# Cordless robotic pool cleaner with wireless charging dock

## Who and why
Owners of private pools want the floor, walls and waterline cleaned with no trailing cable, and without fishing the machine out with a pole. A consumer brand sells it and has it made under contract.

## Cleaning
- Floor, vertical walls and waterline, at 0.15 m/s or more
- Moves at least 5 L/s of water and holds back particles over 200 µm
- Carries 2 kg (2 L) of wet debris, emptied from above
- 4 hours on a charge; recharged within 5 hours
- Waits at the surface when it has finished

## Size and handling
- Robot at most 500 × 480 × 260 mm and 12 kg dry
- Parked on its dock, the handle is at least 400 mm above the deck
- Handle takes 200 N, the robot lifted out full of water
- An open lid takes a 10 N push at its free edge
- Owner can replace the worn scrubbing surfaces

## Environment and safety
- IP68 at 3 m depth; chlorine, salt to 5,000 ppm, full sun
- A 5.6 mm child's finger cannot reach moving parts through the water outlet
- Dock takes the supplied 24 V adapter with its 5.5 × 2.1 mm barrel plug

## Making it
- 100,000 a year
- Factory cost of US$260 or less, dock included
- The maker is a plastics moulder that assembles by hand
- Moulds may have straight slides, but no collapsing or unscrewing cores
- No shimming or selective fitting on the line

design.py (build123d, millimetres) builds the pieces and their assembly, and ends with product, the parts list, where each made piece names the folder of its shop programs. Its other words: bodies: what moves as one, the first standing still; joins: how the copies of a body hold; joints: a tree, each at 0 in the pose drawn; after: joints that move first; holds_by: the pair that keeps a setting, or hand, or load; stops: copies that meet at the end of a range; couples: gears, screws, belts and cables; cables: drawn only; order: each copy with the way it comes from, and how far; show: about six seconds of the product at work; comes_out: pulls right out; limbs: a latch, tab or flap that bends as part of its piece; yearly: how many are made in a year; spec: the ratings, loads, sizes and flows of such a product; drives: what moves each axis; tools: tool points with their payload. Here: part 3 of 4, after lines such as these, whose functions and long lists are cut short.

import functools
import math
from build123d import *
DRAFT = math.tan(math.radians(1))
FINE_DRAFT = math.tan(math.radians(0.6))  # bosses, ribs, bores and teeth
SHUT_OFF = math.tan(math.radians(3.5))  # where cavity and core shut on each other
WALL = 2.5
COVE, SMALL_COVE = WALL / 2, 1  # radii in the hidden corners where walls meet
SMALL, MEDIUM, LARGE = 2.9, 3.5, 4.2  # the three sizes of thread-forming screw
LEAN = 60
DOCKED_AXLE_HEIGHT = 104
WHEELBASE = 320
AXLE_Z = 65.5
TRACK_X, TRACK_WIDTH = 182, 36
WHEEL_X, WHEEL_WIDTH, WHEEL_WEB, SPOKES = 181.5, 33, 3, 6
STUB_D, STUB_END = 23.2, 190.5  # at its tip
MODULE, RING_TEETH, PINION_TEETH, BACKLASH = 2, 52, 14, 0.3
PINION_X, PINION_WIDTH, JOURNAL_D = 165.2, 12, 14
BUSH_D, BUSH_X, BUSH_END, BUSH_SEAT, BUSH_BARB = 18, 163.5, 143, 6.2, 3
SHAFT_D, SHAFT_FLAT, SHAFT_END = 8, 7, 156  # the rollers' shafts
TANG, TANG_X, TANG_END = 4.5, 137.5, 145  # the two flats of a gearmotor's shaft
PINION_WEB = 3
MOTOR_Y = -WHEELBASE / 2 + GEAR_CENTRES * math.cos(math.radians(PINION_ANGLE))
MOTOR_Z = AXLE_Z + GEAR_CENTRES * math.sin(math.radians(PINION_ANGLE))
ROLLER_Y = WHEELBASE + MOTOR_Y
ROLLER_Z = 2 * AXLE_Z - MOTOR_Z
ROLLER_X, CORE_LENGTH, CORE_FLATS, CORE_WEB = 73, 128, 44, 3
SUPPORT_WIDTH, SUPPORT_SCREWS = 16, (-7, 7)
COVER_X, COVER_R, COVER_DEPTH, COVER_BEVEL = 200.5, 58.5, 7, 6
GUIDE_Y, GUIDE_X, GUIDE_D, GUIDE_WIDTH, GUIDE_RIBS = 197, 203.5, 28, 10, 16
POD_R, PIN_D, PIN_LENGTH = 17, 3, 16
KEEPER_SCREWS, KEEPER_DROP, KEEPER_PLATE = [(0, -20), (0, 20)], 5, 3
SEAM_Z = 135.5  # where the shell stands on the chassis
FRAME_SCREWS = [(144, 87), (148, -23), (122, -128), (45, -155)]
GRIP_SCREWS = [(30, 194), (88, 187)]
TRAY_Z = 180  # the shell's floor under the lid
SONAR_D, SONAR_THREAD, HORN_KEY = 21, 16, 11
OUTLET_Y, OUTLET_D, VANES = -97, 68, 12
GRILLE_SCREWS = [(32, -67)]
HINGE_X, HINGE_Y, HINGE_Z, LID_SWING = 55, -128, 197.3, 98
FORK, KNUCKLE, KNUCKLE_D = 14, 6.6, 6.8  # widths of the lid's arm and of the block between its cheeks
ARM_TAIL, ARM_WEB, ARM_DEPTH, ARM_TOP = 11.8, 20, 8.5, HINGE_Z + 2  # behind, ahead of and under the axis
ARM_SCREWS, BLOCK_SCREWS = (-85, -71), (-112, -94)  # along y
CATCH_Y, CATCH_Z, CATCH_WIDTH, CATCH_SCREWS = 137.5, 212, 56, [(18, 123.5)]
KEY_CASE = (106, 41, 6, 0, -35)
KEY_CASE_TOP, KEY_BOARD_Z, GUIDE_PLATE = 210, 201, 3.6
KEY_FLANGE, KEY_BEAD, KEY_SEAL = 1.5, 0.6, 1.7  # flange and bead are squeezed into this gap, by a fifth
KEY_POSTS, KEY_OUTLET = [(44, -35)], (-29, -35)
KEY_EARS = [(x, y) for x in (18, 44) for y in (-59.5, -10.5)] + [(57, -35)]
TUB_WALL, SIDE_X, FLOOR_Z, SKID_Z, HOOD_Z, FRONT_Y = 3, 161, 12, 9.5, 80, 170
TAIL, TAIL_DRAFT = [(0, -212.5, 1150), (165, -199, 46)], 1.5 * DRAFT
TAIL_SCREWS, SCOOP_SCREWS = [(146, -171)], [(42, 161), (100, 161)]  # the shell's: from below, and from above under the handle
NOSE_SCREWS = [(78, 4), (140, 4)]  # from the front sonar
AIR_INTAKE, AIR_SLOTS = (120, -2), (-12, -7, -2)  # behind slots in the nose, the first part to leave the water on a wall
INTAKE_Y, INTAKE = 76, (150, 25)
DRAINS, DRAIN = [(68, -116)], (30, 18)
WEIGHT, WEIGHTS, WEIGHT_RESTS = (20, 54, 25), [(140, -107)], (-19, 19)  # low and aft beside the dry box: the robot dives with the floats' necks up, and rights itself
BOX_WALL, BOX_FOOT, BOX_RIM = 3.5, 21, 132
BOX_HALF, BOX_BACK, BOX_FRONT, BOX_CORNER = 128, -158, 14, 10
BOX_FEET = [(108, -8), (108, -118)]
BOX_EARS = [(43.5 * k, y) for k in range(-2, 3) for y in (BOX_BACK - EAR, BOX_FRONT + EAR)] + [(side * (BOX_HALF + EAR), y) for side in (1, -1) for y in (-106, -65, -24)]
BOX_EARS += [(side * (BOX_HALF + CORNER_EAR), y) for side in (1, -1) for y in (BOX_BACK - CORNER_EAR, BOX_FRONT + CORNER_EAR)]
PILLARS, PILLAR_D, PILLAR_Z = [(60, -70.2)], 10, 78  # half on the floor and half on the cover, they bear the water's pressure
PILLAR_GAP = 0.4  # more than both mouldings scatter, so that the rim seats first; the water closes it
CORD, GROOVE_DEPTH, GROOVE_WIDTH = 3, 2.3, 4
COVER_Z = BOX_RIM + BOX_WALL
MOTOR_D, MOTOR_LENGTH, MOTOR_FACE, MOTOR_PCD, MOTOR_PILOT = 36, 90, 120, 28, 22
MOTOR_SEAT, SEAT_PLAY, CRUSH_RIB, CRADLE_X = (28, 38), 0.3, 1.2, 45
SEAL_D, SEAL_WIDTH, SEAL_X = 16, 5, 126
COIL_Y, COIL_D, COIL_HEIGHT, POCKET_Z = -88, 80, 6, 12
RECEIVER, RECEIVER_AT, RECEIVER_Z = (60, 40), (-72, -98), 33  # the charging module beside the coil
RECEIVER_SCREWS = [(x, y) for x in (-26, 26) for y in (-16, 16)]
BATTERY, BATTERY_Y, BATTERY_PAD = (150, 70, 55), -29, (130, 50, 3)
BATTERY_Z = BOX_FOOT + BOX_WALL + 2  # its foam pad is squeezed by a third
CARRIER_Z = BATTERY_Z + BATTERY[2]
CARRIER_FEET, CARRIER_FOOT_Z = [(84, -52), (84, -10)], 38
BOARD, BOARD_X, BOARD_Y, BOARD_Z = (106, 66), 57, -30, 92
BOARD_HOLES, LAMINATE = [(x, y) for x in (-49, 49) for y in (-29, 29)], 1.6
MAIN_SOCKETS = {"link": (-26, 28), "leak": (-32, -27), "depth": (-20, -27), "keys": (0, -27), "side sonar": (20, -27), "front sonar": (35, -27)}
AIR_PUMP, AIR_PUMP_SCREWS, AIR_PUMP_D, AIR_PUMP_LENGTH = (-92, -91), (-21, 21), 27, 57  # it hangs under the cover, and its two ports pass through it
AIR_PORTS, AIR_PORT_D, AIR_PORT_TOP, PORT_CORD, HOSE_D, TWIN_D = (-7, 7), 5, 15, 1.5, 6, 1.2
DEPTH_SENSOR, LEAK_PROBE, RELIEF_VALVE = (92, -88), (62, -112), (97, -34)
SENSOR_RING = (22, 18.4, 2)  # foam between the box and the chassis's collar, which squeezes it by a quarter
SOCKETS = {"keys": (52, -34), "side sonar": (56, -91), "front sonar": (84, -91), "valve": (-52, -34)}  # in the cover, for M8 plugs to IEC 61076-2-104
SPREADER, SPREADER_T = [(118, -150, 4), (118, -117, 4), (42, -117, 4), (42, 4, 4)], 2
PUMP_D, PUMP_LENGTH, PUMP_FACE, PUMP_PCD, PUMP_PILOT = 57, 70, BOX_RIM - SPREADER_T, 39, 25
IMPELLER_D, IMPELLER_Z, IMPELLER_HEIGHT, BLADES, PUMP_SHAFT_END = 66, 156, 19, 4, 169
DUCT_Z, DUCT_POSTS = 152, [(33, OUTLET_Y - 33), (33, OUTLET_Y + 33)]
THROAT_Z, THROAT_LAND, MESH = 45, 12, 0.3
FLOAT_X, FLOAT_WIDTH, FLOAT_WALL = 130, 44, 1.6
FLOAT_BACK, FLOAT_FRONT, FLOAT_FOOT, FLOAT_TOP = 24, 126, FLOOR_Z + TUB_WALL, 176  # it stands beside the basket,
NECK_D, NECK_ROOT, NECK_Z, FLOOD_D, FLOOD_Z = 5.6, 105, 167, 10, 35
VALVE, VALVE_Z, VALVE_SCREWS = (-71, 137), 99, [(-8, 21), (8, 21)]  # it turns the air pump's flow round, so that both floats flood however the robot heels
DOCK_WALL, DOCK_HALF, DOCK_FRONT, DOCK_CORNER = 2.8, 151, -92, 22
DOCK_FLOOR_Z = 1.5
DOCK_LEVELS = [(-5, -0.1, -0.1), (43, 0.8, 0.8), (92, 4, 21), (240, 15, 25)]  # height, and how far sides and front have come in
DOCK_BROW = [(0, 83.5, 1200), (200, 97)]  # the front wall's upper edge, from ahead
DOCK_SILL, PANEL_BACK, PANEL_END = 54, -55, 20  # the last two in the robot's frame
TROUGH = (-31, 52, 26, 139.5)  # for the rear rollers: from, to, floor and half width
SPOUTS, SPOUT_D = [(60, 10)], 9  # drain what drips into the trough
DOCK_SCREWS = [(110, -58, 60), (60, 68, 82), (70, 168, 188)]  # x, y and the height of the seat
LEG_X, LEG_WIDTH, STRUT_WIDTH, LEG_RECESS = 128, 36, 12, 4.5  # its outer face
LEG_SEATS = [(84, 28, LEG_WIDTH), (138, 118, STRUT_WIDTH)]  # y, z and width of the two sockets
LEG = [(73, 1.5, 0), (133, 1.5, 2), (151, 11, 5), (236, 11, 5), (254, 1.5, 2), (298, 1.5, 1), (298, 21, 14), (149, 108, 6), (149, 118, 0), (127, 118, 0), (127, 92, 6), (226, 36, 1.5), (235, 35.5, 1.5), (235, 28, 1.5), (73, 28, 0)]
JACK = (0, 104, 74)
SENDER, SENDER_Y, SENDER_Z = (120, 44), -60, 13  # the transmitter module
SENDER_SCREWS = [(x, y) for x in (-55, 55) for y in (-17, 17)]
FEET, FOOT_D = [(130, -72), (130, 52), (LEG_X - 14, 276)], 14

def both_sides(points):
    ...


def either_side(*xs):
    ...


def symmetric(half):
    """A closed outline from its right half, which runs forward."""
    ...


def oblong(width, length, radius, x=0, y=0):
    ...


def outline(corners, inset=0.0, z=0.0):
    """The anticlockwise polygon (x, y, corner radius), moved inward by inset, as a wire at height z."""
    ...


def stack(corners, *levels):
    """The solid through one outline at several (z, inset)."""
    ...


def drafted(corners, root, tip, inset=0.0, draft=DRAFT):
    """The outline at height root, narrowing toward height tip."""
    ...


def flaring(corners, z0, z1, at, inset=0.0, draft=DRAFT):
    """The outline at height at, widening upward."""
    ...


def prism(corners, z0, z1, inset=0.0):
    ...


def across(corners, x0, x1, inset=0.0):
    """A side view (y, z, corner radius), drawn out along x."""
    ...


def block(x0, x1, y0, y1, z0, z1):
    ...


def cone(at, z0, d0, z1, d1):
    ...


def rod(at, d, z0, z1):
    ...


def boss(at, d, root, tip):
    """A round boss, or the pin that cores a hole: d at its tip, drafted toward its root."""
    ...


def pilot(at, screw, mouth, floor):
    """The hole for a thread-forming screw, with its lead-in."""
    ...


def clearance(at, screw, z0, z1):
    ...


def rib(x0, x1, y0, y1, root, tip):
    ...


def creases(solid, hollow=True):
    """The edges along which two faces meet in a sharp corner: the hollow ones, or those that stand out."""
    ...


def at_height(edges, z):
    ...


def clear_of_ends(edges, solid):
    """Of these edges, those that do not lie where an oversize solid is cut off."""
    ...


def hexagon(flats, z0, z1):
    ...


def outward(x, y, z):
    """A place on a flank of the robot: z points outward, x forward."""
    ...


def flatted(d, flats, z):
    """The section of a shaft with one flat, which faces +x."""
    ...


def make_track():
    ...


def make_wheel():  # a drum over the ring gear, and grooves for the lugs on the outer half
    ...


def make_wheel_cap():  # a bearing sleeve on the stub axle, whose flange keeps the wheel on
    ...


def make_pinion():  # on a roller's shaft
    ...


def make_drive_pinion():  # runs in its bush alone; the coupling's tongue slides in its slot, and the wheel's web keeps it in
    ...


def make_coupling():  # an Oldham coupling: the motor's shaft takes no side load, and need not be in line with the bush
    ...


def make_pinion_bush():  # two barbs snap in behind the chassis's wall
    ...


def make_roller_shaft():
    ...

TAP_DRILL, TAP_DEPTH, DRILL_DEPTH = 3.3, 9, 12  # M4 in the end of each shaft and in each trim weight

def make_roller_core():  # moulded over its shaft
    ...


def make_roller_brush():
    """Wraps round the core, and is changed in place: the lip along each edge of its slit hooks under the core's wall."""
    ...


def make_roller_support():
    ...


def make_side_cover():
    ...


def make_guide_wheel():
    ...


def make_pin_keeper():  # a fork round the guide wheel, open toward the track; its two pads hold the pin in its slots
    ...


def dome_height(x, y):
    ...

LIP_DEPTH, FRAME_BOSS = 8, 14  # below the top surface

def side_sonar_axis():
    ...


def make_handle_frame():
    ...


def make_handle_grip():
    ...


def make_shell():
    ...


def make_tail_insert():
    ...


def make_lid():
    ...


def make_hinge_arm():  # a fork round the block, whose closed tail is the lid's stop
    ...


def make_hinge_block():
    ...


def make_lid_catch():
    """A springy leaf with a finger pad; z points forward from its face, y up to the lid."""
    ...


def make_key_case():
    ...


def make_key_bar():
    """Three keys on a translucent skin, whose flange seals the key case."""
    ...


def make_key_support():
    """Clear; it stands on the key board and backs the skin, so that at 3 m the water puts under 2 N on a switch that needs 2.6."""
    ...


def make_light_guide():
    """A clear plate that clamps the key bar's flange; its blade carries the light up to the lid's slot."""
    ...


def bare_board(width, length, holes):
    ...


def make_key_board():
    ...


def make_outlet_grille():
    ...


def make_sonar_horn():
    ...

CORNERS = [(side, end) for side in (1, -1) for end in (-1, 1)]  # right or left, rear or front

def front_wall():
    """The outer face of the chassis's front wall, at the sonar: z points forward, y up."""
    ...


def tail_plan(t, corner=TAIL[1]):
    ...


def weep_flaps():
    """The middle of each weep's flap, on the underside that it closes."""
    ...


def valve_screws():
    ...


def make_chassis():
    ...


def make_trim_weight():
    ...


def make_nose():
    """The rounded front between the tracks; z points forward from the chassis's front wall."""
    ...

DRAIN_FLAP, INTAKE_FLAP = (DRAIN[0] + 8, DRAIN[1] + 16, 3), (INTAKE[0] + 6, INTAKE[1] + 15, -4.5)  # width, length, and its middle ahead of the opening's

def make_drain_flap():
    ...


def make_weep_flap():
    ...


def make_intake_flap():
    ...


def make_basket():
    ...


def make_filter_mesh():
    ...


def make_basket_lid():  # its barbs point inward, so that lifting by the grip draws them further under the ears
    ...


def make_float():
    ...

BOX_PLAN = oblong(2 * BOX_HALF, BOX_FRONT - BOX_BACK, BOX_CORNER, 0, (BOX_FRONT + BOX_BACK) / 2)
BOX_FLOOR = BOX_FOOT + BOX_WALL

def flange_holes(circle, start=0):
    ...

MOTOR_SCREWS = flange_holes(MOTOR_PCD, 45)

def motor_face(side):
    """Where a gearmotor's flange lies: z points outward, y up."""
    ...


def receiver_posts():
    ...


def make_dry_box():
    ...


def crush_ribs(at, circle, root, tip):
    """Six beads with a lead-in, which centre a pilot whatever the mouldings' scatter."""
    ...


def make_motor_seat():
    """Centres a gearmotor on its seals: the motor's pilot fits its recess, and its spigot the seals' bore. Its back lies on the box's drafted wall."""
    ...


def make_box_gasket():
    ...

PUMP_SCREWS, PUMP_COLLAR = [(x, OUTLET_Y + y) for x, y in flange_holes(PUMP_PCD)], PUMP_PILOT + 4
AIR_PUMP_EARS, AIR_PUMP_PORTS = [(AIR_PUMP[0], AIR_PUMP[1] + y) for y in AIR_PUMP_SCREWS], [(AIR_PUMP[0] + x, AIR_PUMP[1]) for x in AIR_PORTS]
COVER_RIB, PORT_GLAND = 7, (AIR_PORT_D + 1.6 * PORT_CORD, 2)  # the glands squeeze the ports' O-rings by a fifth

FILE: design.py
def make_box_cover():
    centre, top, mouth = (0, OUTLET_Y), COVER_Z + COVER_RIB, COVER_Z + 2 * SEAL_WIDTH + 0.2
    with BuildPart() as cover:
        add([prism(BOX_PLAN, BOX_RIM, COVER_Z, inset=-5), *(rod(at, 8.2, BOX_RIM, COVER_Z) for at in BOX_EARS)])
        add(prism(BOX_PLAN, BOX_RIM - 3, BOX_RIM + 1, inset=BOX_WALL + 0.3) - prism(BOX_PLAN, BOX_RIM - 4, BOX_RIM + 2, inset=BOX_WALL + 2.3))
        ribs = [rib(-124, 124, y - 1.1, y + 1.1, COVER_Z - 1, top) for y in (-146, -50, -18)] + [rib(x - 1.1, x + 1.1, -50, 10, COVER_Z - 1, top) for x in either_side(26, 78)]
        ribs += [rib(side * 15, side * 124, y - 1.1, y + 1.1, COVER_Z - 1, top) for side in (1, -1) for y in (AIR_PUMP_EARS[0][1], PILLARS[0][1])]
        ribs += [rib(x - 1.1, x + 1.1, y, -50, COVER_Z - 1, top) for x, y in both_sides(PILLARS)]
        add(ribs + [boss(at, 8.4, COVER_Z - 1, DUCT_Z) for at in both_sides(DUCT_POSTS)] + [boss(centre, SEAL_D + 4.6, COVER_Z - 1, mouth)] + [boss(at, 6.5, COVER_Z - 1, top + 0.5) for at in AIR_PUMP_EARS])
        with Locations(centre), PolarLocations(0, 4, 45):
            add(rib(SEAL_D / 2 + 1, 69, -1.1, 1.1, COVER_Z - 1, top))
        add([boss(at, PILLAR_D, BOX_RIM + 1, PILLAR_Z + PILLAR_GAP) for at in both_sides(PILLARS)] + [rod(centre, PUMP_COLLAR, BOX_RIM, PUMP_FACE + 0.2)])
        holes = [rod(centre, PUMP_PILOT + SEAT_PLAY, PUMP_FACE, BOX_RIM + 0.2), rod(centre, SHAFT_D + 1, PUMP_FACE, COVER_Z), rod(centre, SEAL_D, COVER_Z, mouth), cone(centre, mouth - 0.8, SEAL_D, mouth + 0.2, SEAL_D + 0.8)]
        holes += [clearance(at, 4, BOX_RIM, COVER_Z) for at in PUMP_SCREWS] + [clearance(at, MEDIUM, BOX_RIM - 1, COVER_Z + 1) for at in BOX_EARS]
        holes += [rod(at, SOCKET_THREAD + 0.2, BOX_RIM, COVER_Z) for at in (*SOCKETS.values(), RELIEF_VALVE)] + [boss(at, PILLAR_D - 5, PILLAR_Z, BOX_RIM) for at in both_sides(PILLARS)]
        holes += [hole for at in AIR_PUMP_PORTS for hole in (rod(at, AIR_PORT_D + 0.8, BOX_RIM, COVER_Z), rod(at, PORT_GLAND[0], BOX_RIM, BOX_RIM + PORT_GLAND[1]))]
        add(holes + [pilot(at, SMALL, BOX_RIM, top - 1.8) for at in AIR_PUMP_EARS] + [pilot(at, LARGE, DUCT_Z, COVER_Z + 2) for at in both_sides(DUCT_POSTS)], mode=Mode.SUBTRACT)
        add(crush_ribs(centre, PUMP_PILOT + CRUSH_RIB, BOX_RIM + 0.5, PUMP_FACE + 0.3))
    return cover.part


def spreader_holes():
    return [((0, OUTLET_Y), PUMP_COLLAR + 0.4), *((at, 4.5) for at in PUMP_SCREWS)]


def make_heat_spreader():
    """The pump motor is screwed onto it. It is bonded under the cover, over which the pump draws its water: 0.75 W/K."""
    with BuildPart() as plate:
        add(prism(symmetric(SPREADER), 0, SPREADER_T))
        add([rod(at, d, 0, SPREADER_T) for at, d in spreader_holes()], mode=Mode.SUBTRACT)
    return plate.part


def board_posts():
    return [(side * BOARD_X + x, BOARD_Y + y) for side in (-1, 1) for x, y in BOARD_HOLES]

def carrier_legs(t):
    return [cone(at, CARRIER_FOOT_Z + t, 14 - 2 * t * 0.8, CARRIER_Z + 1 + t, 15.6 - 2 * t * 0.8) for at in both_sides(CARRIER_FEET)]


def make_board_carrier():
    """Clamps the battery to the box's floor, and carries both boards."""
    top = CARRIER_Z + WALL
    with BuildPart() as carrier:
        with BuildSketch(Plane.XY.offset(CARRIER_Z)), Locations((0, BOARD_Y)):
            RectangleRounded(2 * BOARD_X + BOARD[0] + 2, BOARD[1] + 2, 4)
        extrude(amount=WALL)
        add(carrier_legs(0) + [boss(at, 6.2, top - 1, BOARD_Z) for at in board_posts()] + [rib(-105, 105, BOARD_Y - 0.9, BOARD_Y + 0.9, top - 1, top + 4)])
        fillet([edge for edge in creases(carrier.part).filter_by_position(Axis.Z, CARRIER_Z, top) if edge.is_closed], SMALL_COVE)
        add([leg.fillet(SMALL_COVE, at_height(leg.edges(), CARRIER_FOOT_Z + WALL)) for leg in carrier_legs(WALL)], mode=Mode.SUBTRACT)
        add([clearance(at, MEDIUM, CARRIER_FOOT_Z - 1, CARRIER_FOOT_Z + 4) for at in both_sides(CARRIER_FEET)] + [pilot(at, SMALL, BOARD_Z, CARRIER_Z + 1.5) for at in board_posts()], mode=Mode.SUBTRACT)
    return carrier.part


def make_battery_pad():
    with BuildPart() as pad:
        with BuildSketch():
            RectangleRounded(*BATTERY_PAD[:2], 4)
        extrude(amount=BATTERY_PAD[2])
    return pad.part


def make_sensor_ring():
    outside, inside, thick = SENSOR_RING
    with BuildPart() as ring:
        with BuildSketch():
            Circle(outside / 2)
            Circle(inside / 2, mode=Mode.SUBTRACT)
        extrude(amount=thick)
    return ring.part


def make_power_board():
    return bare_board(*BOARD, BOARD_HOLES)


def make_main_board():
    return bare_board(*BOARD, BOARD_HOLES)


SPINNER_D, BLADE_RISE, BLADE_SWEEP = 24, 12, 36  # the sweep is half the angle that a blade covers


def blade(floor=None):
    """One twisted blade along +x, which lifts the water as it turns anticlockwise; with floor, all that lies under its middle."""
    lean, beyond = SHUT_OFF / math.cos(math.radians(BLADE_SWEEP)), 1 if floor is None else 4

    def section(x):
        half = x * math.tan(math.radians(BLADE_SWEEP))
        thick = 1.1 * math.hypot(1, BLADE_RISE / (2 * half))
        low, high = (IMPELLER_HEIGHT - BLADE_RISE) / 2, (IMPELLER_HEIGHT + BLADE_RISE) / 2
        under = [(-half - lean * (low - floor), floor), (half + lean * (high - floor), floor)] if floor is not None else [(-half, low - thick), (half, high - thick)]
        lift = 0 if floor is not None else thick
        return Wire.make_polygon([(x, -y, z) for y, z in (*under, (half, high + lift), (-half, low + lift))])
    return Solid.make_loft([section(8), section(IMPELLER_D / 2 + beyond)], ruled=True)


def make_impeller():
    seat = PUMP_SHAFT_END - IMPELLER_Z
    with BuildPart() as impeller:
        with PolarLocations(0, BLADES):
            add(blade())
        Cylinder(IMPELLER_D / 2, 3 * IMPELLER_HEIGHT, mode=Mode.INTERSECT)
        flare = 2.4 * DRAFT * (IMPELLER_HEIGHT + 2)
        add(cone((0, 0), -1, SPINNER_D, IMPELLER_HEIGHT + 1, SPINNER_D - flare))
        with PolarLocations(0, BLADES):  # under each blade the hub is drafted the other way
            add(cone((0, 0), -1, SPINNER_D + 0.1, IMPELLER_HEIGHT + 1, SPINNER_D + 0.1 + flare) & blade(-1))
        add(cone((0, 0), -1, SPINNER_D - 4.6, seat + 3.5, SPINNER_D - 5.4) - cone((0, 0), -1, SHAFT_D + 4.2, IMPELLER_HEIGHT, SHAFT_D + 5), mode=Mode.SUBTRACT)
        add([Solid.make_loft([flatted(SHAFT_D + more, SHAFT_FLAT + more, z) for z, more in ((-1, 0.9), (-0.5, 0.3), (seat, 0.06))], ruled=True),
             clearance((0, 0), 4, seat, seat + PINION_WEB), boss((0, 0), 8.6, IMPELLER_HEIGHT + 1, seat + PINION_WEB)], mode=Mode.SUBTRACT)
    return impeller.part


def make_pump_duct():
    bore, height = IMPELLER_D / 2 + 0.75, TRAY_Z - WALL - 0.2 - DUCT_Z
    with BuildPart() as duct:
        with BuildSketch(Plane.XZ):
            with BuildLine():
                Polyline((bore + 4, 0), (bore + 6.5, 0), (bore + 6.5, WALL), (bore + 3.2, WALL + 1.5), (bore + 2.4, height), (bore - 0.1, height), (bore + 0.15, 4))
                RadiusArc((bore + 0.15, 4), (bore + 4, 0), -4)
            make_face()
        revolve(axis=Axis.Z)
        reach = math.hypot(DUCT_POSTS[0][0], DUCT_POSTS[0][1] - OUTLET_Y)
        with BuildSketch(), PolarLocations(reach, 4, 45):
            with Locations((-1.5, 0)):
                RectangleRounded(14, 11, 4)
            Circle(LARGE / 2 + 0.2, mode=Mode.SUBTRACT)
        extrude(amount=WALL)
    return duct.part


# ======================================================================== dock, in the floor's frame
DOCKED = Pos(0, 0, DOCKED_AXLE_HEIGHT) * Rot(LEAN, 0, 0) * Pos(0, WHEELBASE / 2, -AXLE_Z)  # the robot's frame on the dock


def leaning(y0, y1, z0, z1):
    """A slab in the docked robot's frame."""
    return block(-200, 200, y0, y1, z0, z1).moved(DOCKED)


def dock_walls(t):
    return Solid.make_loft([outline(oblong(2 * (DOCK_HALF - side), 400, DOCK_CORNER, 0, DOCK_FRONT + front + 200), t, z) for z, side, front in DOCK_LEVELS], ruled=True)


def dock_form(t):
    """The dock as a solid, t inside its face; it runs on past its open floor and back."""
    back, front, floor, half = TROUGH
    bed = leaning(-260, 100, SKID_Z - t, 260) & tail_plan(-0.03 - t, (2 * TAIL[1][0], 2 * TAIL[1][1] - TAIL[0][1])).moved(DOCKED) & block(-200, 200, -150, 250, DOCK_SILL + 8 - t, 400)
    notch = across([(back, DOCK_SILL, 4), (front, DOCK_SILL, 4), (front + 2, 150), (back - 2, 150)], -200, 200, inset=-t)
    trough = across([(back + 1, floor, 38), (front - 1.5, floor, 38), (front - 0.5, 70), (back + 0.2, 70)], -160, 160, inset=-t) & flaring(oblong(2 * half, 300, 0), 10, 80, floor, inset=-t)
    body = dock_walls(t) - leaning(PANEL_END - t, 300, -400, 150) - prism(symmetric([*DOCK_BROW, (200, 300)]), 0, 150, inset=-t).moved(Plane.XZ.location)
    return body - bed - notch - trough


def make_dock_body():
    with BuildPart() as dock:
        add(dock_form(0))
        hollow = dock_form(DOCK_WALL)
        add(hollow.fillet(DOCK_WALL / 2, creases(hollow, False)), mode=Mode.SUBTRACT)
        add([leaning(-300, 100, -400, PANEL_BACK), block(-200, 200, -150, 350, -10, DOCK_FLOOR_Z)], mode=Mode.SUBTRACT)
        inside, room = dock_form(1.2), dock_form(DOCK_WALL - 0.3)
        add([boss((x, y), 7.5, z + 60, z + WALL) & inside for x, y, z in both_sides(DOCK_SCREWS)])
        add([pilot((x, y), MEDIUM, z + WALL, z + 60) & room for x, y, z in both_sides(DOCK_SCREWS)], mode=Mode.SUBTRACT)
        add([boss(at, SPOUT_D, TROUGH[2] - 1, DOCK_FLOOR_Z + 0.2) for at in both_sides(SPOUTS)])
        add([boss(at, SPOUT_D - 4, TROUGH[2] + 2, 0) for at in both_sides(SPOUTS)], mode=Mode.SUBTRACT)
    return dock.part


LEG_WEB_X = LEG_X - LEG_RECESS - WALL / 2


def dock_back_form(t):
    """All that lies inside the dock's floor and back, t from their outer face."""
    pockets = [cone((x, y), -5, 12.5 + 2 * t * 0.8, z + t, 9.5 + 2 * t * 0.8) & block(-200, 200, -150, 350, -5, 300) for x, y, z in both_sides(DOCK_SCREWS)]
    pockets += [drafted(oblong(width + 0.6, 22.6, 1, side * (LEG_X - width / 2), y), -5, z + t, inset=-t - DRAFT * (z + 5)) for y, z, width in LEG_SEATS for side in (1, -1)]
    pockets += [drafted(oblong(24, 22, 5, *JACK[:2]), -5, JACK[2] + t, inset=-t - 1)]
    return (block(-190, 190, -120, 260, DOCK_FLOOR_Z + t, 260) - leaning(-300, 200, -300, PANEL_BACK + t)).cut(*pockets)


def make_dock_back():
    floor = DOCK_FLOOR_Z + WALL
    with BuildPart() as back:
        add(dock_back_form(0))
        add(dock_walls(DOCK_WALL + 0.3), mode=Mode.INTERSECT)
        room = dock_back_form(WALL)
        add([room.fillet(SMALL_COVE, clear_of_ends(creases(room, False), room).filter_by_position(Axis.Z, 0, 200)), leaning(PANEL_END - DOCK_WALL - 0.3, 200, -150, 150)], mode=Mode.SUBTRACT)
        fillet(back.faces().sort_by(Axis.Z)[-1].edges().sort_by(SortBy.LENGTH)[:2], COVE)  # its upper corners clear the body's coves
        posts = [(x, SENDER_Y + y) for x, y in SENDER_SCREWS]
        add([boss(at, 6.2, floor - 1, SENDER_Z) for at in posts] + [rib(-135, 135, y - 0.9, y + 0.9, floor - 1, floor + 7) for y in (-20, -2, 40)])
        holes = [pilot(at, SMALL, SENDER_Z, floor) for at in posts] + [clearance((x, y), MEDIUM, z - 1, z + 4) for x, y, z in both_sides(DOCK_SCREWS)]
        holes += [clearance((side * LEG_WEB_X, y), MEDIUM, z - 1, z + 4) for y, z, _ in LEG_SEATS for side in (1, -1)] + [rod(JACK[:2], 8.2, JACK[2] - 1, JACK[2] + 4)]
        add(holes + [boss(at, SPOUT_D + 1.5, floor + 1, 0) for at in both_sides(SPOUTS)], mode=Mode.SUBTRACT)
    return back.part


def make_right_leg():
    """Its side view lies in x and y; z points outward from the middle of its web."""
    outer, inner = LEG_X - LEG_WEB_X, LEG_X - LEG_WIDTH - LEG_WEB_X
    with BuildPart() as leg:
        add(stack(LEG, (inner, -inner * FINE_DRAFT), (0, 0), (outer, outer * FINE_DRAFT)))
        wall = WALL - FINE_DRAFT * (inner + WALL / 2 + COVE)
        pocket = stack(LEG, (inner, WALL), *((-WALL / 2 - COVE * (1 - math.sin(a)), wall + COVE * (1 - math.cos(a))) for a in (0, math.pi / 4, math.pi / 2)))  # its floor's edge is eased
        add([stack(LEG, (WALL / 2, WALL + 2.5), (WALL / 2 + 1.2, WALL + 0.7), (outer, WALL - 0.4)), pocket], mode=Mode.SUBTRACT)
        add([rod((y, 0), 8, z, z - 14).moved(Rot(-90, 0, 0)) for y, z, _ in LEG_SEATS])
        add([rib(x - 0.9, x + 0.9, low, LEG_SEATS[0][1] - 1, 0, inner + 2) for x, low in ((110, 2.5), (190, 12), (270, 2.5))])
        add(block(100, 320, LEG_SEATS[0][1] + 0.01, 130, inner - 1, outer - STRUT_WIDTH), mode=Mode.SUBTRACT)  # the strut is slimmer than the foot
        add([pilot((y, 0), MEDIUM, z, z - 12).moved(Rot(-90, 0, 0)) for y, z, _ in LEG_SEATS], mode=Mode.SUBTRACT)
    return leg.part


def make_left_leg():
    with BuildPart() as leg:
        add(mirror(make_right_leg(), Plane.XY, mode=Mode.PRIVATE))
    return leg.part


# ======================================================================== bought parts
TAPPING_HEADS = {SMALL: (5.5, 2.4), MEDIUM: (6.6, 2.9), LARGE: (8, 3.5)}
MACHINE_HEADS = {3: (5.6, 2.4), 4: (8, 3.1)}
THIN_NUTS = {8: (13, 4), 10: (16, 5), 16: (24, 8)}  # across flats, and high
MOTOR_TAP, SHAFT_ROOT, MOTOR_FLAT = 8, 7, 14  # depth of the tapped holes, of the shaft inside the case, and length of its flat
SONAR_LENGTH, INTAKE_THREAD = 14, 8
SOCKET_THREAD, SOCKET_LENGTH, SOCKET_BACK = 10, 10, 4  # M10 x 0.75 through the wall
PLUG_THREAD, PLUG_DEPTH, PLUG_RISE, PLUG_ARM = 8, 6, 12.5, 22  # M8 x 1


@functools.cache
def make_screw(d, length):
    """A pan head screw: thread-forming with a pointed tip, or metric."""
    (head, high), point = (TAPPING_HEADS[d], (0.1 * d, 0.8 * d)) if d in TAPPING_HEADS else (MACHINE_HEADS[d], (0.38 * d, 0.12 * d))
    with BuildPart() as screw:
        with BuildSketch(Plane.XZ):
            Polygon((0, -length), (point[0], -length), (d / 2, point[1] - length), (d / 2, 0), (head / 2, 0), (head / 2, 0.55 * high), (0.33 * head, high), (0, high), align=None)
        revolve(axis=Axis.Z)
        with BuildSketch(Plane.XY.offset(high)):
            Rectangle(0.5 * head, 0.2 * d)
            Rectangle(0.2 * d, 0.5 * head)
        extrude(amount=-0.55 * high, mode=Mode.SUBTRACT)
    return screw.part


def make_nut(d):
    flats, high = THIN_NUTS[d]
    with BuildPart() as nut:
        with BuildSketch():
            RegularPolygon(flats / 2, 6, major_radius=False)
            Circle(d / 2, mode=Mode.SUBTRACT)
        extrude(amount=high)
    return nut.part


def make_pin(length):
    with BuildPart() as pin:
        add(rod((0, 0), PIN_D, 0, length))
        chamfer(pin.edges().filter_by(GeomType.CIRCLE), 0.3)
    return pin.part


def make_seal():
    """A radial lip seal; its sprung side faces the water at +z."""
    r, room = SHAFT_D / 2, (SEAL_D - SHAFT_D) / 2
    section = [(0.93, 0), (1, 0.1), (1, 0.9), (0.93, 1), (0.76, 1), (0.72, 0.28), (0.45, 0.28), (0.5, 0.8), (0.4, 0.95), (0, 0.72), (0.3, 0.28), (0.32, 0)]
    with BuildPart() as seal:
        with BuildSketch(Plane.XZ):
            Polygon(*((r + a * room, b * SEAL_WIDTH) for a, b in section), align=None)
        revolve(axis=Axis.Z)
    return seal.part


def motor_case(d, length, spigot, holes, thread, joint):
    with BuildPart() as case:
        add(rod((0, 0), d, -length, 0))
        chamfer(case.edges().filter_by(GeomType.CIRCLE), 0.6)
        add(rod((0, 0), d + 1, -joint, -joint - 0.6) - rod((0, 0), d - 1, 0, -length), mode=Mode.SUBTRACT)
        add(rod((0, 0), spigot, 0, 2))
        add([rod((0, 0), SHAFT_D + 0.1, -SHAFT_ROOT - 0.1, 3), *(rod(at, thread, -MOTOR_TAP, 0) for at in holes)], mode=Mode.SUBTRACT)
    return case.part


def make_gearmotor():
    return motor_case(MOTOR_D, MOTOR_LENGTH, MOTOR_PILOT, MOTOR_SCREWS, 3, 40)


def make_pump_motor():
    return motor_case(PUMP_D, PUMP_LENGTH, PUMP_PILOT, flange_holes(PUMP_PCD), 4, 12)


def motor_shaft(reach):
    """A motor's output, from its end at z = 0 back into the case."""
    with BuildPart() as shaft:
        add(rod((0, 0), SHAFT_D, -reach - SHAFT_ROOT, 0))
        chamfer(shaft.edges().group_by(Axis.Z)[-1], 0.5)
    return shaft.part


def make_gearmotor_shaft():
    with BuildPart() as shaft:
        add(motor_shaft(TANG_END - MOTOR_FACE))
        add([block(side * TANG / 2, side * SHAFT_D, -SHAFT_D, SHAFT_D, TANG_X - 0.2 - TANG_END, 0) for side in (1, -1)], mode=Mode.SUBTRACT)
    return shaft.part


def make_pump_shaft():
    with BuildPart() as shaft:
        add(motor_shaft(PUMP_SHAFT_END - PUMP_FACE))
        add([block(SHAFT_FLAT - SHAFT_D / 2, SHAFT_D, -SHAFT_D, SHAFT_D, -MOTOR_FLAT, 0), rod((0, 0), 4, -TAP_DEPTH, 0)], mode=Mode.SUBTRACT)
    return shaft.part


def barbed(root, tip):
    """A stub for 4 mm hose, from height root to height tip."""
    back = math.copysign(1, root - tip)
    return rod((0, 0), AIR_PORT_D, root, tip + back) + cone((0, 0), tip + 4 * back, AIR_PORT_D + 0.6, tip, AIR_PORT_D - 0.6) - rod((0, 0), 2.5, tip + 6 * back, tip)


def make_air_pump():
    """Its head lies on z = 0, with the ports above and the motor below."""
    with BuildPart() as pump:
        with BuildSketch():
            RectangleRounded(12, 2 * AIR_PUMP_SCREWS[1] + 8, 3)
            with Locations([(0, y) for y in AIR_PUMP_SCREWS]):
                Circle(SMALL / 2 + 0.2, mode=Mode.SUBTRACT)
        extrude(amount=-2)
        add([rod((0, 0), AIR_PUMP_D, 0, -26), rod((0, 0), AIR_PUMP_D - 2.6, -26, -AIR_PUMP_LENGTH)])
        add(rod((0, 0), 3.1, 14.1 - AIR_PUMP_LENGTH, -AIR_PUMP_LENGTH), mode=Mode.SUBTRACT)
        with Locations([(x, 0) for x in AIR_PORTS]):
            add(barbed(0, AIR_PORT_TOP))
    return pump.part


def make_air_rotor():
    with BuildPart() as rotor:
        add(rod((0, 0), 3, 14 - AIR_PUMP_LENGTH, -AIR_PUMP_LENGTH - 2))
    return rotor.part


def make_port_ring():
    with BuildPart() as ring:
        Torus((AIR_PORT_D + PORT_CORD) / 2, PORT_CORD / 2)
    return ring.part


VALVE_SIDE, VALVE_HEIGHT, VALVE_TEE = 20, 58, (13, 14, 33)  # the tee's reach to each side, and its place
VALVE_PORTS, VALVE_INTAKE = [(-4.5, 0, -12), (4.5, 0, -12)], (-22, -5, 13)  # tips of the barbs for the pump's inlet and outlet, and for the air intake


def make_vent_valve():
    """It stands on z = 0: the pump's two barbs point down, the air intake's to the left and the exhaust up, and the tee to the floats lies in front."""
    reach, y, z = VALVE_TEE
    with BuildPart() as valve:
        add([prism(oblong(VALVE_SIDE, VALVE_SIDE, 3), 0, VALVE_HEIGHT), prism(oblong(25, 35, 3, 0, 7.5), 0, 2), rod((0, 0), 6, VALVE_HEIGHT, VALVE_HEIGHT + 12), block(-4, 4, 0, y + 3.5, z - 4, z + 4)])
        with Locations(Pos(0, y, z) * Rot(0, 90, 0)):
            add([barbed(0, reach), barbed(0, -reach)])
        add([barbed(0, tip).moved(Pos(*at)) for *at, tip in VALVE_PORTS])
        with Locations(Pos(0, *VALVE_INTAKE[1:]) * Rot(0, 90, 0)):
            add(barbed(0, VALVE_INTAKE[0]))
        add([clearance(at, MEDIUM, 0, 2) for at in VALVE_SCREWS] + [rod((0, 0), 3, VALVE_HEIGHT, VALVE_HEIGHT + 12)], mode=Mode.SUBTRACT)
    return valve.part


def make_battery():
    with BuildPart() as pack:
        Box(*BATTERY, align=(Align.CENTER, Align.CENTER, Align.MIN))
        fillet(pack.edges().filter_by(Axis.X), 8)
    return pack.part


def make_coil():
    """Litz wire, wound flat at z = 0, on a ferrite back."""
    with BuildPart() as coil:
        add(rod((0, 0), COIL_D, 0, COIL_HEIGHT))
        add(rod((0, 0), COIL_D / 3, 0, COIL_HEIGHT / 2), mode=Mode.SUBTRACT)
    return coil.part


def bulkhead(flange, high, thread, length, bore=0.0, deep=0.0):
    """A fitting whose flange stands on z = 0 and whose thread goes down through a wall."""
    with BuildPart() as fitting:
        add(rod((0, 0), flange, 0, high))
        chamfer(fitting.edges().group_by(Axis.Z)[-1], 0.5)
        add(rod((0, 0), thread, -length, 0))
        if bore:
            add(rod((0, 0), bore, high, high - deep), mode=Mode.SUBTRACT)
    return fitting.part


def make_sonar():
    with BuildPart() as sonar:
        add(bulkhead(SONAR_D, 5, SONAR_THREAD, SONAR_LENGTH, SONAR_D - 5, 0.4))
        add(rod((0, 0), PLUG_THREAD, -SONAR_LENGTH, PLUG_DEPTH + 1 - SONAR_LENGTH), mode=Mode.SUBTRACT)
    return sonar.part


def make_depth_sensor():
    return bulkhead(16, 4, 10, SONAR_LENGTH, 3.3, 2)


def make_jack():
    with BuildPart() as jack:
        add([bulkhead(10, 2, 8, 8), rod((0, 0), 6.5, -13, -8)])
        add(rod((0, 0), 5.6, 2, -8) - rod((0, 0), 2, 1, -8), mode=Mode.SUBTRACT)
    return jack.part


def make_socket():
    """Its flange and O-ring bear on the dry side of the wall."""
    with BuildPart() as socket:
        add([hexagon(14, 0, SOCKET_BACK), rod((0, 0), SOCKET_THREAD, -SOCKET_LENGTH, 0)])
        add(rod((0, 0), PLUG_THREAD, -SOCKET_LENGTH, PLUG_DEPTH + 1 - SOCKET_LENGTH), mode=Mode.SUBTRACT)
    return socket.part


def make_plug():
    """Angled; its lead leaves along x."""
    with BuildPart() as plug:
        add([rod((0, 0), PLUG_THREAD, -PLUG_DEPTH, 0), rod((0, 0), 10, 0, 6), rod((0, 0), 9.4, 6, PLUG_RISE + 5)])
        chamfer(plug.edges().group_by(Axis.Z)[-1], 1)
        with Locations(Pos(0, 0, PLUG_RISE) * Rot(0, 90, 0)):
            add(cone((0, 0), 0, 8.6, PLUG_ARM, 6))
    return plug.part


INTAKE_BARB = -17


def make_air_intake():
    with BuildPart() as intake:
        add([bulkhead(14, 24, INTAKE_THREAD, 8, 11, 1), barbed(-8, INTAKE_BARB)])
    return intake.part


def make_relief_valve():
    return bulkhead(16, 6, SOCKET_THREAD, SOCKET_LENGTH, 11, 1)


def make_leak_probe():
    with BuildPart() as probe:
        add(prism(oblong(24, 10, 2), 0, 3))
    return probe.part


def make_receiver():
    with BuildPart() as module:
        add(bare_board(*RECEIVER, RECEIVER_SCREWS))
        add([block(-20, 2, -16, 16, LAMINATE, 10), block(6, 20, -14, 14, LAMINATE, 8)])
    return module.part


def make_sender():
    with BuildPart() as module:
        add(bare_board(*SENDER, SENDER_SCREWS))
        add([block(-46, 10, -16, 16, LAMINATE, 12), block(16, 46, -14, 14, LAMINATE, 9)])
    return module.part


def make_foot():
    with BuildPart() as foot:
        add(cone((0, 0), 0, FOOT_D, -DOCK_FLOOR_Z, FOOT_D - 2))
    return foot.part


# ======================================================================== places
SIDES = (1, -1)
MOTORS = [(side, MOTOR_Y, MOTOR_Z) for side in SIDES]
ROLLERS = [(side, end * ROLLER_Y, ROLLER_Z) for side, end in CORNERS]
KEEPER_X = GUIDE_X - PIN_D / 2 - KEEPER_DROP
CATCH = Plane((0, CATCH_Y, CATCH_Z), x_dir=(-1, 0, 0), z_dir=(0, 1, 0)).location


def upright(points, z):
    return [Pos(x, y, z) for x, y in points]


def inverted(points, z):
    return [Pos(x, y, z) * Rot(180, 0, 0) for x, y in points]


def at_axles(x):
    return [outward(side * x, end * WHEELBASE / 2, AXLE_Z) for side, end in CORNERS]


def at_pinions(axes, x):
    """On each pinion's axis, turned so that a tooth points into its ring gear."""
    return [outward(side * x, y, z) * Rot(0, 0, math.degrees(math.atan2(side * (z - AXLE_Z), y - math.copysign(WHEELBASE / 2, y)))) for side, y, z in axes]


def at_guides(x):
    return [outward(side * x, end * GUIDE_Y, AXLE_Z) * Rot(0, 0, 90 - 90 * end) for side, end in CORNERS]


def plug_places():
    """On the cover's four sockets, under the key case, and in the backs of both sonars; the x of each is the way in which its lead leaves."""
    cover = [Pos(*at, BOX_RIM + SOCKET_LENGTH) * Rot(0, 0, turn) for at, turn in zip(SOCKETS.values(), (90, 65, 75, 90))]
    sonars = [seat * Pos(0, 0, -SONAR_LENGTH) * Rot(180, 0, turn) for (seat, _), turn in zip(sonar_seats(), (90, 180))]
    return dict(zip([*SOCKETS, "key case", "side", "front"], [*cover, Pos(*KEY_OUTLET, TRAY_Z + WALL - SOCKET_LENGTH) * Rot(180, 0, -90), *sonars]))


def sonar_seats():
    """Each seat, and the wall behind it."""
    return [(side_sonar_axis() * Pos(0, 0, 2), 2 + WALL), (front_wall(), TUB_WALL)]


def under_frame(points, wall):
    return [inverted([at], round(dome_height(*at) - FRAME_BOSS) - wall)[0] for at in both_sides(points)]


def docked(places, piece):
    return [DOCKED * place * piece for place in places]


if __name__ == "__main__":
    small, small_long = make_screw(SMALL, 9.5), make_screw(SMALL, 13)
    medium, medium_long = make_screw(MEDIUM, 13), make_screw(MEDIUM, 16)
    large = make_screw(LARGE, 16)
    coil, seal, nut = make_coil(), make_seal(), make_nut(SOCKET_THREAD)
    centre, tray_under, turned = [(0, OUTLET_Y)], TRAY_Z - WALL, Rot(180, 0, 0)
    motor_faces = [motor_face(side) for side in SIDES]
    assembly = Compound(children=[
        DOCKED * make_chassis(),  # Chassis-1
        DOCKED * front_wall() * make_nose(),  # Nose-1
        *docked([front_wall() * Pos(*at, -TUB_WALL) * turned for at in both_sides(NOSE_SCREWS)], medium_long),  # Nose screw
        *docked([Pos(x, y + DRAIN_FLAP[2], FLOOR_Z) * Rot(0, 180, 0) for x, y in both_sides(DRAINS)], make_drain_flap()),  # Drain flap
        *docked([Pos(*at) * Rot(0, 180, 0) for at in weep_flaps()], make_weep_flap()),  # Weep flap
        *docked([outward(side * TRACK_X, 0, AXLE_Z) * Rot(0, 0, 90 - 90 * side) for side in SIDES], make_track()),  # Track
        *docked(at_axles(WHEEL_X), make_wheel()),  # Wheel
        *docked(at_axles(STUB_END), make_wheel_cap()),  # Wheel cap
        *docked(at_axles(STUB_END + WALL), large),  # Cap screw
        *docked(at_pinions(MOTORS, PINION_X), make_drive_pinion()),  # Drive pinion
        *docked(at_pinions(MOTORS, TANG_X), make_coupling()),  # Coupling
        *docked(at_pinions(ROLLERS, PINION_X), make_pinion()),  # Pinion
        *docked(at_pinions(MOTORS + ROLLERS, BUSH_X), make_pinion_bush()),  # Pinion bush
        *docked(at_pinions(ROLLERS, SHAFT_END + PINION_WEB) + upright(centre, PUMP_SHAFT_END + PINION_WEB), make_screw(4, 10)),  # Shaft screw
        *docked(at_pinions(ROLLERS, SHAFT_END), make_roller_shaft()),  # Roller shaft
        *docked(at_pinions(ROLLERS, ROLLER_X), make_roller_core()),  # Roller core
        *docked([place * Rot(turn, 0, 0) * Pos(0, 0, CORE_WEB / 2) for place in at_pinions(ROLLERS, ROLLER_X) for turn in (0, 180)], make_roller_brush()),  # Roller brush
        *docked([Pos(0, end * ROLLER_Y, ROLLER_Z) * Plane.YZ.location for end in (-1, 1)], make_roller_support()),  # Roller support
        *docked(upright([(0, end * ROLLER_Y + dy) for end in (-1, 1) for dy in SUPPORT_SCREWS], HOOD_Z + TUB_WALL), medium),  # Support screw
        *docked([outward(side * COVER_X, 0, AXLE_Z) for side in SIDES], make_side_cover()),  # Side cover
        *docked(upright([(side * GUIDE_X, end * GUIDE_Y) for side, end in CORNERS], AXLE_Z), make_guide_wheel()),  # Guide wheel
        *docked(upright([(side * GUIDE_X, end * GUIDE_Y) for side, end in CORNERS], AXLE_Z - PIN_LENGTH / 2), make_pin(PIN_LENGTH)),  # Guide pin
        *docked(at_guides(KEEPER_X), make_pin_keeper()),  # Pin keeper
        *docked([place * Pos(*at) * turned for place in at_guides(KEEPER_X - KEEPER_PLATE) for at in KEEPER_SCREWS], small),  # Keeper screw
        *docked(upright(both_sides(WEIGHTS), BOX_FOOT), make_trim_weight()),  # Trim weight
        *docked(inverted(both_sides(WEIGHTS), BOX_FOOT - TUB_WALL), make_screw(4, 10)),  # Weight screw
        DOCKED * make_dry_box(),  # Dry box-1
        *docked(inverted(both_sides(BOX_FEET), BOX_FOOT - TUB_WALL), large),  # Box foot screw
        DOCKED * Pos(0, 0, BOX_RIM - GROOVE_DEPTH) * make_box_gasket(),  # Box gasket-1
        DOCKED * make_box_cover(),  # Box cover-1
        *docked(upright(BOX_EARS, COVER_Z), medium),  # Box screw
        *docked(motor_faces, make_motor_seat()),  # Motor seat
        *docked(motor_faces, make_gearmotor()),  # Gearmotor
        *docked(at_pinions(MOTORS, TANG_END), make_gearmotor_shaft()),  # Gearmotor shaft
        *docked([face * Pos(*at, BOX_HALF - MOTOR_FACE) for face in motor_faces for at in MOTOR_SCREWS], make_screw(3, 14)),  # Gearmotor screw
        *docked([place * Pos(0, 0, k * SEAL_WIDTH) for place in at_pinions(MOTORS, SEAL_X) + upright(centre, COVER_Z) for k in (0, 1)], seal),  # Shaft seal
        DOCKED * Pos(0, 0, PUMP_FACE) * make_heat_spreader(),  # Heat spreader-1
        DOCKED * Pos(0, OUTLET_Y, PUMP_FACE) * make_pump_motor(),  # Pump motor-1
        DOCKED * Pos(0, OUTLET_Y, PUMP_SHAFT_END) * make_pump_shaft(),  # Pump shaft-1
        *docked(upright(PUMP_SCREWS, COVER_Z), make_screw(4, 12)),  # Pump screw
        DOCKED * Pos(0, OUTLET_Y, IMPELLER_Z) * make_impeller(),  # Impeller-1
        DOCKED * Pos(0, OUTLET_Y, DUCT_Z) * make_pump_duct(),  # Pump duct-1
        *docked(upright(both_sides(DUCT_POSTS), DUCT_Z + WALL), large),  # Duct screw
        DOCKED * Pos(*AIR_PUMP, BOX_RIM) * make_air_pump(),  # Air pump-1
        DOCKED * Pos(*AIR_PUMP, BOX_RIM) * make_air_rotor(),  # Air pump rotor-1
        *docked(inverted(AIR_PUMP_EARS, BOX_RIM - 2), small),  # Air pump screw
        *docked(upright(AIR_PUMP_PORTS, BOX_RIM + PORT_GLAND[1] / 2), make_port_ring()),  # Port O-ring
        DOCKED * Pos(0, BATTERY_Y, BOX_FLOOR) * make_battery_pad(),  # Battery pad-1
        DOCKED * Pos(0, BATTERY_Y, BATTERY_Z) * make_battery(),  # Battery-1
        DOCKED * Pos(0, COIL_Y, POCKET_Z + WALL) * coil,  # Receiver coil-1
        DOCKED * Pos(*RECEIVER_AT, RECEIVER_Z) * make_receiver(),  # Receiver-1

        *docked(upright(receiver_posts(), RECEIVER_Z + LAMINATE), small),  # Receiver screw
        DOCKED * make_board_carrier(),  # Board carrier-1
        *docked(upright(both_sides(CARRIER_FEET), CARRIER_FOOT_Z + WALL), medium),  # Carrier screw
        DOCKED * Pos(-BOARD_X, BOARD_Y, BOARD_Z) * make_power_board(),  # Power board-1
        DOCKED * Pos(BOARD_X, BOARD_Y, BOARD_Z) * make_main_board(),  # Main board-1
        *docked(upright(board_posts(), BOARD_Z + LAMINATE), small),  # Board screw
        DOCKED * Pos(*DEPTH_SENSOR, BOX_FOOT) * turned * make_depth_sensor(),  # Depth sensor-1
        DOCKED * Pos(*DEPTH_SENSOR, BOX_FLOOR) * nut,  # Depth sensor nut-1
        DOCKED * Pos(*DEPTH_SENSOR, BOX_FOOT - SENSOR_RING[2]) * make_sensor_ring(),  # Sensor ring-1
        DOCKED * Pos(*LEAK_PROBE, BOX_FLOOR) * make_leak_probe(),  # Leak probe-1
        DOCKED * Pos(*RELIEF_VALVE, COVER_Z) * make_relief_valve(),  # Relief valve-1
        DOCKED * Pos(*RELIEF_VALVE, BOX_RIM) * turned * nut,  # Relief nut-1
        *docked(inverted(SOCKETS.values(), BOX_RIM) + upright([KEY_OUTLET], TRAY_Z + WALL), make_socket()),  # Socket
        *docked(upright(SOCKETS.values(), COVER_Z) + inverted([KEY_OUTLET], TRAY_Z), nut),  # Socket nut
        *docked(plug_places().values(), make_plug()),  # Plug
        DOCKED * front_wall() * Pos(*AIR_INTAKE) * make_air_intake(),  # Air intake-1
        DOCKED * front_wall() * Pos(*AIR_INTAKE, -TUB_WALL) * turned * make_nut(INTAKE_THREAD),  # Intake nut-1
        DOCKED * Pos(*VALVE, VALVE_Z) * make_vent_valve(),  # Vent valve-1
        *docked(upright(valve_screws(), VALVE_Z + 2), medium),  # Valve screw
        *docked([seat for seat, _ in sonar_seats()], make_sonar()),  # Sonar
        *docked([seat * Pos(0, 0, -wall) * turned for seat, wall in sonar_seats()], make_nut(SONAR_THREAD)),  # Sonar nut
        DOCKED * side_sonar_axis() * make_sonar_horn(),  # Sonar horn-1
        *docked([Pos(side * FLOAT_X, 0, 0) for side in SIDES], make_float()),  # Float
        DOCKED * make_shell(),  # Shell-1
        *docked(inverted(both_sides(TAIL_SCREWS), SEAM_Z - TUB_WALL), large),  # Tail screw
        *docked(upright(both_sides(SCOOP_SCREWS), SEAM_Z + WALL), large),  # Scoop screw
        DOCKED * make_tail_insert(),  # Tail insert-1
        DOCKED * make_handle_frame(),  # Handle frame-1
        *docked(under_frame(FRAME_SCREWS, WALL), small),  # Frame screw
        DOCKED * make_handle_grip(),  # Handle grip-1
        *docked(under_frame(GRIP_SCREWS, 2), small),  # Grip screw
        DOCKED * make_outlet_grille(),  # Outlet grille-1
        *docked(inverted(both_sides(GRILLE_SCREWS), tray_under), large),  # Grille screw
        DOCKED * make_key_case(),  # Key case-1
        *docked(inverted(both_sides(KEY_POSTS), tray_under), small),  # Key case screw
        DOCKED * Pos(*KEY_CASE[3:], KEY_BOARD_Z) * make_key_board(),  # Key board-1
        *docked(upright(both_sides(KEY_POSTS), KEY_BOARD_Z + LAMINATE), small),  # Key board screw
        DOCKED * make_key_support(),  # Key support-1
        DOCKED * make_key_bar(),  # Key bar-1
        DOCKED * make_light_guide(),  # Light guide-1
        *docked(upright(both_sides(KEY_EARS), KEY_CASE_TOP + KEY_SEAL + GUIDE_PLATE), small_long),  # Light guide screw
        DOCKED * make_lid(),  # Lid-1
        *docked(upright(both_sides([(HINGE_X, HINGE_Y)]), HINGE_Z), make_hinge_arm()),  # Hinge arm
        *docked(inverted(both_sides([(HINGE_X, y) for y in ARM_SCREWS]), ARM_TOP - WALL), small),  # Arm screw
        *docked([Pos(side * HINGE_X, HINGE_Y, HINGE_Z) * Plane.YZ.location for side in SIDES], make_hinge_block()),  # Hinge block
        *docked(inverted(both_sides([(HINGE_X, y) for y in BLOCK_SCREWS]), tray_under), small),  # Block screw
        *docked([outward(side * (HINGE_X - FORK / 2), HINGE_Y, HINGE_Z) for side in SIDES], make_pin(FORK)),  # Hinge pin
        DOCKED * CATCH * make_lid_catch(),  # Lid catch-1
        *docked(inverted(both_sides(CATCH_SCREWS), CATCH_Z - 3), small),  # Catch screw
        DOCKED * make_basket(),  # Basket-1
        DOCKED * make_filter_mesh(),  # Filter mesh-1
        DOCKED * make_basket_lid(),  # Basket lid-1
        DOCKED * Pos(0, INTAKE_Y + INTAKE_FLAP[2], THROAT_Z) * make_intake_flap(),  # Intake flap-1
        Pos() * make_dock_body(),  # Dock body-1
        Pos() * make_dock_back(),  # Dock back-1
        *[inverted([(x, y)], z)[0] * medium_long for x, y, z in both_sides(DOCK_SCREWS)],  # Dock screw
        Pos(LEG_WEB_X, 0, 0) * Plane.YZ.location * make_right_leg(),  # Right leg-1
        Pos(-LEG_WEB_X, 0, 0) * Plane.YZ.location * make_left_leg(),  # Left leg-1
        *[Pos(side * LEG_WEB_X, y, z + WALL) * medium for side in SIDES for y, z, _ in LEG_SEATS],  # Leg screw
        DOCKED * Pos(0, COIL_Y, SKID_Z - DOCK_WALL) * turned * coil,  # Transmitter coil-1
        Pos(0, SENDER_Y, SENDER_Z) * make_sender(),  # Transmitter-1
        *[Pos(x, SENDER_Y + y, SENDER_Z + LAMINATE) * small for x, y in SENDER_SCREWS],  # Transmitter screw
        Pos(*JACK) * turned * make_jack(),  # Jack-1
        Pos(*JACK[:2], JACK[2] + WALL) * make_nut(8),  # Jack nut-1
        *[place * make_foot() for place in upright(both_sides(FEET), DOCK_FLOOR_Z)],  # Foot
    ])


# ======================================================================== the product
def spot(x, y, z):
    """A point of the docked robot, in the floor's frame."""
    return [round(v, 3) for v in (DOCKED * Pos(x, y, z)).position]


def way(x, y, z):
    return [round(v, 5) for v in (Rot(LEAN, 0, 0) * Pos(x, y, z)).position]


RIGHT, LEFT, AHEAD, UP, DOWN = way(1, 0, 0), way(-1, 0, 0), way(0, 1, 0), way(0, 0, 1), way(0, 0, -1)
FRONT_WAY, SIDE_WAY = way(0, 1, -DRAFT), way(1, 0, DRAFT)  # the two sonars' axes
OUT, FLANK, END = {1: RIGHT, -1: LEFT}, {1: "right", -1: "left"}, {-1: "rear", 1: "front"}
ABOVE, BELOW = [0, 0, 1], [0, 0, -1]  # for the dock
GEAR_RATIO = RING_TEETH / PINION_TEETH
MOTOR_TORQUE, MOTOR_RPM, PUMP_TORQUE, PUMP_RPM = 0.8, 100, 0.2, 3000


def copies(name, *numbers):
    return [f"{name}-{k}" for k in numbers]


def every(name, count):
    return copies(name, *range(1, count + 1))


def made(name, material, finish, **more):
    return {name: {"folder": name.lower().replace(" ", "_"), "material": material, "finish": finish, **more}}


def screws(size, *names):
    return {name: {"bought": size, "material": "stainless steel 316", "finish": "stainless steel"} for name in names}


def unit(name, bought, material, finish, grams, *threads, **more):
    return {name: {"bought": bought, "material": material, "finish": finish, "grams": grams, **({"threads": list(threads)} if threads else {}), **more}}


def thread(d, pitch, depth, at=(0, 0), male=False, start=0):
    return {"male": male, "d": d, "pitch": pitch, "from": [*at, start], "to": [*at, start - depth]}


def plug_thread(length):
    """M8 x 1 for a plug, in the far end of a bulkhead part."""
    return thread(PLUG_THREAD, 1, -PLUG_DEPTH - 1, start=-length)


def patched_screw(name, d, pitch, length, kind):
    return unit(name, f"{kind} M{d} x {length}, A4, with locking patch", "stainless steel 316", "stainless steel", round(0.008 * d * d * (length + d), 1), thread(d, pitch, length, male=True))


def put(names, source=None, travel=40):
    return {"put": [names] if isinstance(names, str) else names, **({"from": source, "travel": travel} if source else {})}


def led(names, *moves):
    """A step with several straight moves (x, y, z in the robot's frame), from the place outward."""
    return {"put": [names] if isinstance(names, str) else names, "path": [way(*move) for move in moves]}


def group(name, *steps):
    return {"group": name, "steps": list(steps)}


def hinge(name, at, axis, **more):
    return {"name": name, "type": "hinge", "on": "chassis", "moves": name, "at": spot(*at), "axis": axis, **more}


def cable(d, finish, *points, frame=spot):
    """A lead along points of the robot; it runs through each from the one before to the one after."""
    points = [Vector(frame(*p)) for p in points]
    ahead = [(b - a).normalized() for a, b in zip(points, points[1:])]
    return {"d": d, "finish": finish, "through": [["chassis", list(p), list((a + b).normalized())] for p, a, b in zip(points, ahead[:1] + ahead, ahead + ahead[-1:])]}


def twin(*points):
    """A red and a black lead side by side, which part at each end: for a motor's two tags, and for the two pins of a socket."""
    spread = [(0, 5), *[(TWIN_D, 0)] * (len(points) - 3), (TWIN_D / 2, 1.25), (0, 1.25)]
    return [cable(TWIN_D, finish, *((x + side * dx, y + side * dy, z) for (x, y, z), (dx, dy) in zip(points, spread))) for side, finish in ((-1, "red rubber"), (1, "black rubber"))]


def on_board(sockets, name):
    """The last points of a lead: down into its socket."""
    x, y = sockets[name]
    x, y = x + (BOARD_X if sockets is MAIN_SOCKETS else -BOARD_X), y + BOARD_Y
    return [(x, y, BOARD_Z + 10), (x, y, BOARD_Z + LAMINATE)]


def off_socket(name):
    """The first points of a lead that hangs from one of the cover's sockets."""
    return [(*SOCKETS[name], BOX_RIM - SOCKET_BACK - drop) for drop in (0, 2)]


def off_plug(name):
    return [tuple((plug_places()[name] * Pos(PLUG_ARM + run, 0, PLUG_RISE)).position) for run in (0, 2)]


def hose(*points):
    """Silicone, 4 mm inside."""
    return cable(HOSE_D, "clear", *points)


def off_port(k):
    return [(*AIR_PUMP_PORTS[k], BOX_RIM + AIR_PORT_TOP + rise) for rise in (0, 2)]


def off_tee(side):
    reach, y, z = VALVE_TEE
    return [(VALVE[0] + side * (reach + run), VALVE[1] + y, VALVE_Z + z) for run in (0, 2)]


def off_valve(tip, heading):
    return [tuple(Vector(*VALVE, VALVE_Z) + Vector(tip) + Vector(heading) * run) for run in (0, 2)]


def into_float(side):
    return [(side * FLOAT_X, FLOAT_FRONT + run, NECK_Z) for run in (2, 0)]


WHEELS = [f"{FLANK[side]} {'track' if end < 0 else 'idler'}" for side, end in CORNERS]
BRUSHES = [f"{FLANK[side]} {END[end]} roller" for side, end in CORNERS]
GUIDES = [f"{FLANK[side]} {END[end]} guide" for side, end in CORNERS]
GEARMOTOR = f"brushless planetary gear motor 36 mm, 21.6 V 15 W, {MOTOR_RPM} rpm, {MOTOR_TORQUE} N m, Hall sensors, stainless shaft with two flats"
PUMP_MOTOR = f"brushless motor 57 mm with built-in driver, 21.6 V 63 W, {PUMP_RPM} rpm, {PUMP_TORQUE} N m, two ball bearings, stainless shaft"
AIR_MOTOR = "diaphragm pump for air and water with 370 motor and check valves, 24 V 4 W, 2.5 L/min, tight to 1.5 bar"
SEALING = "self-sealing pan head screw with O-ring,"
COIL = "wireless power coil 80 mm on ferrite, litz wire, 100 W"
BLACK, GREY = "#1b1c1e plastic", "#3a3c40 plastic"

product = {
    "name": "Cordless robotic pool cleaner with wireless dock",
    "yearly": 100000,
    "pieces": {
        **made("Chassis", "ASA", BLACK), **made("Nose", "ASA", BLACK), **made("Shell", "ASA", BLACK), **made("Tail insert", "PC", "#0c0c0e plastic"),
        **made("Handle frame", "PC-ABS", "#56626f plastic"), **made("Handle grip", "PP-GF30", BLACK), **made("Sonar horn", "ASA", BLACK),
        **made("Lid", "PC-ABS", "#0c0c0e plastic"), **made("Hinge arm", "PBT-GF30", BLACK), **made("Hinge block", "PBT-GF30", BLACK), **made("Lid catch", "acetal (POM)", BLACK),
        **made("Outlet grille", "ASA", BLACK), **made("Key case", "PC-ABS", GREY), **made("Key bar", "silicone", "#5c5d62 rubber"), **made("Key support", "PC", "clear"), **made("Light guide", "PC", "clear"),
        **made("Track", "TPU", "#232426 rubber"), **made("Wheel", "acetal (POM)", BLACK), **made("Wheel cap", "HDPE", GREY), **made("Pinion", "acetal (POM)", "white plastic"), **made("Pinion bush", "HDPE", GREY),
        **made("Drive pinion", "acetal (POM)", "white plastic"), **made("Coupling", "PBT-GF30", BLACK), **made("Motor seat", "PBT-GF30", BLACK), **made("Heat spreader", "aluminium 5052-H32", "aluminium"),
        **made("Roller shaft", "stainless steel 316", "stainless steel", threads=[thread(4, 0.7, TAP_DEPTH)]), **made("Roller core", "ABS", BLACK), **made("Roller brush", "TPE", "#b4b8bc rubber"), **made("Roller support", "acetal (POM)", BLACK),
        **made("Side cover", "ASA", "#232426 plastic"), **made("Guide wheel", "acetal (POM)", BLACK), **made("Pin keeper", "PBT-GF30", BLACK), **made("Trim weight", "stainless steel 316", "stainless steel", threads=[thread(4, 0.7, -TAP_DEPTH)]),
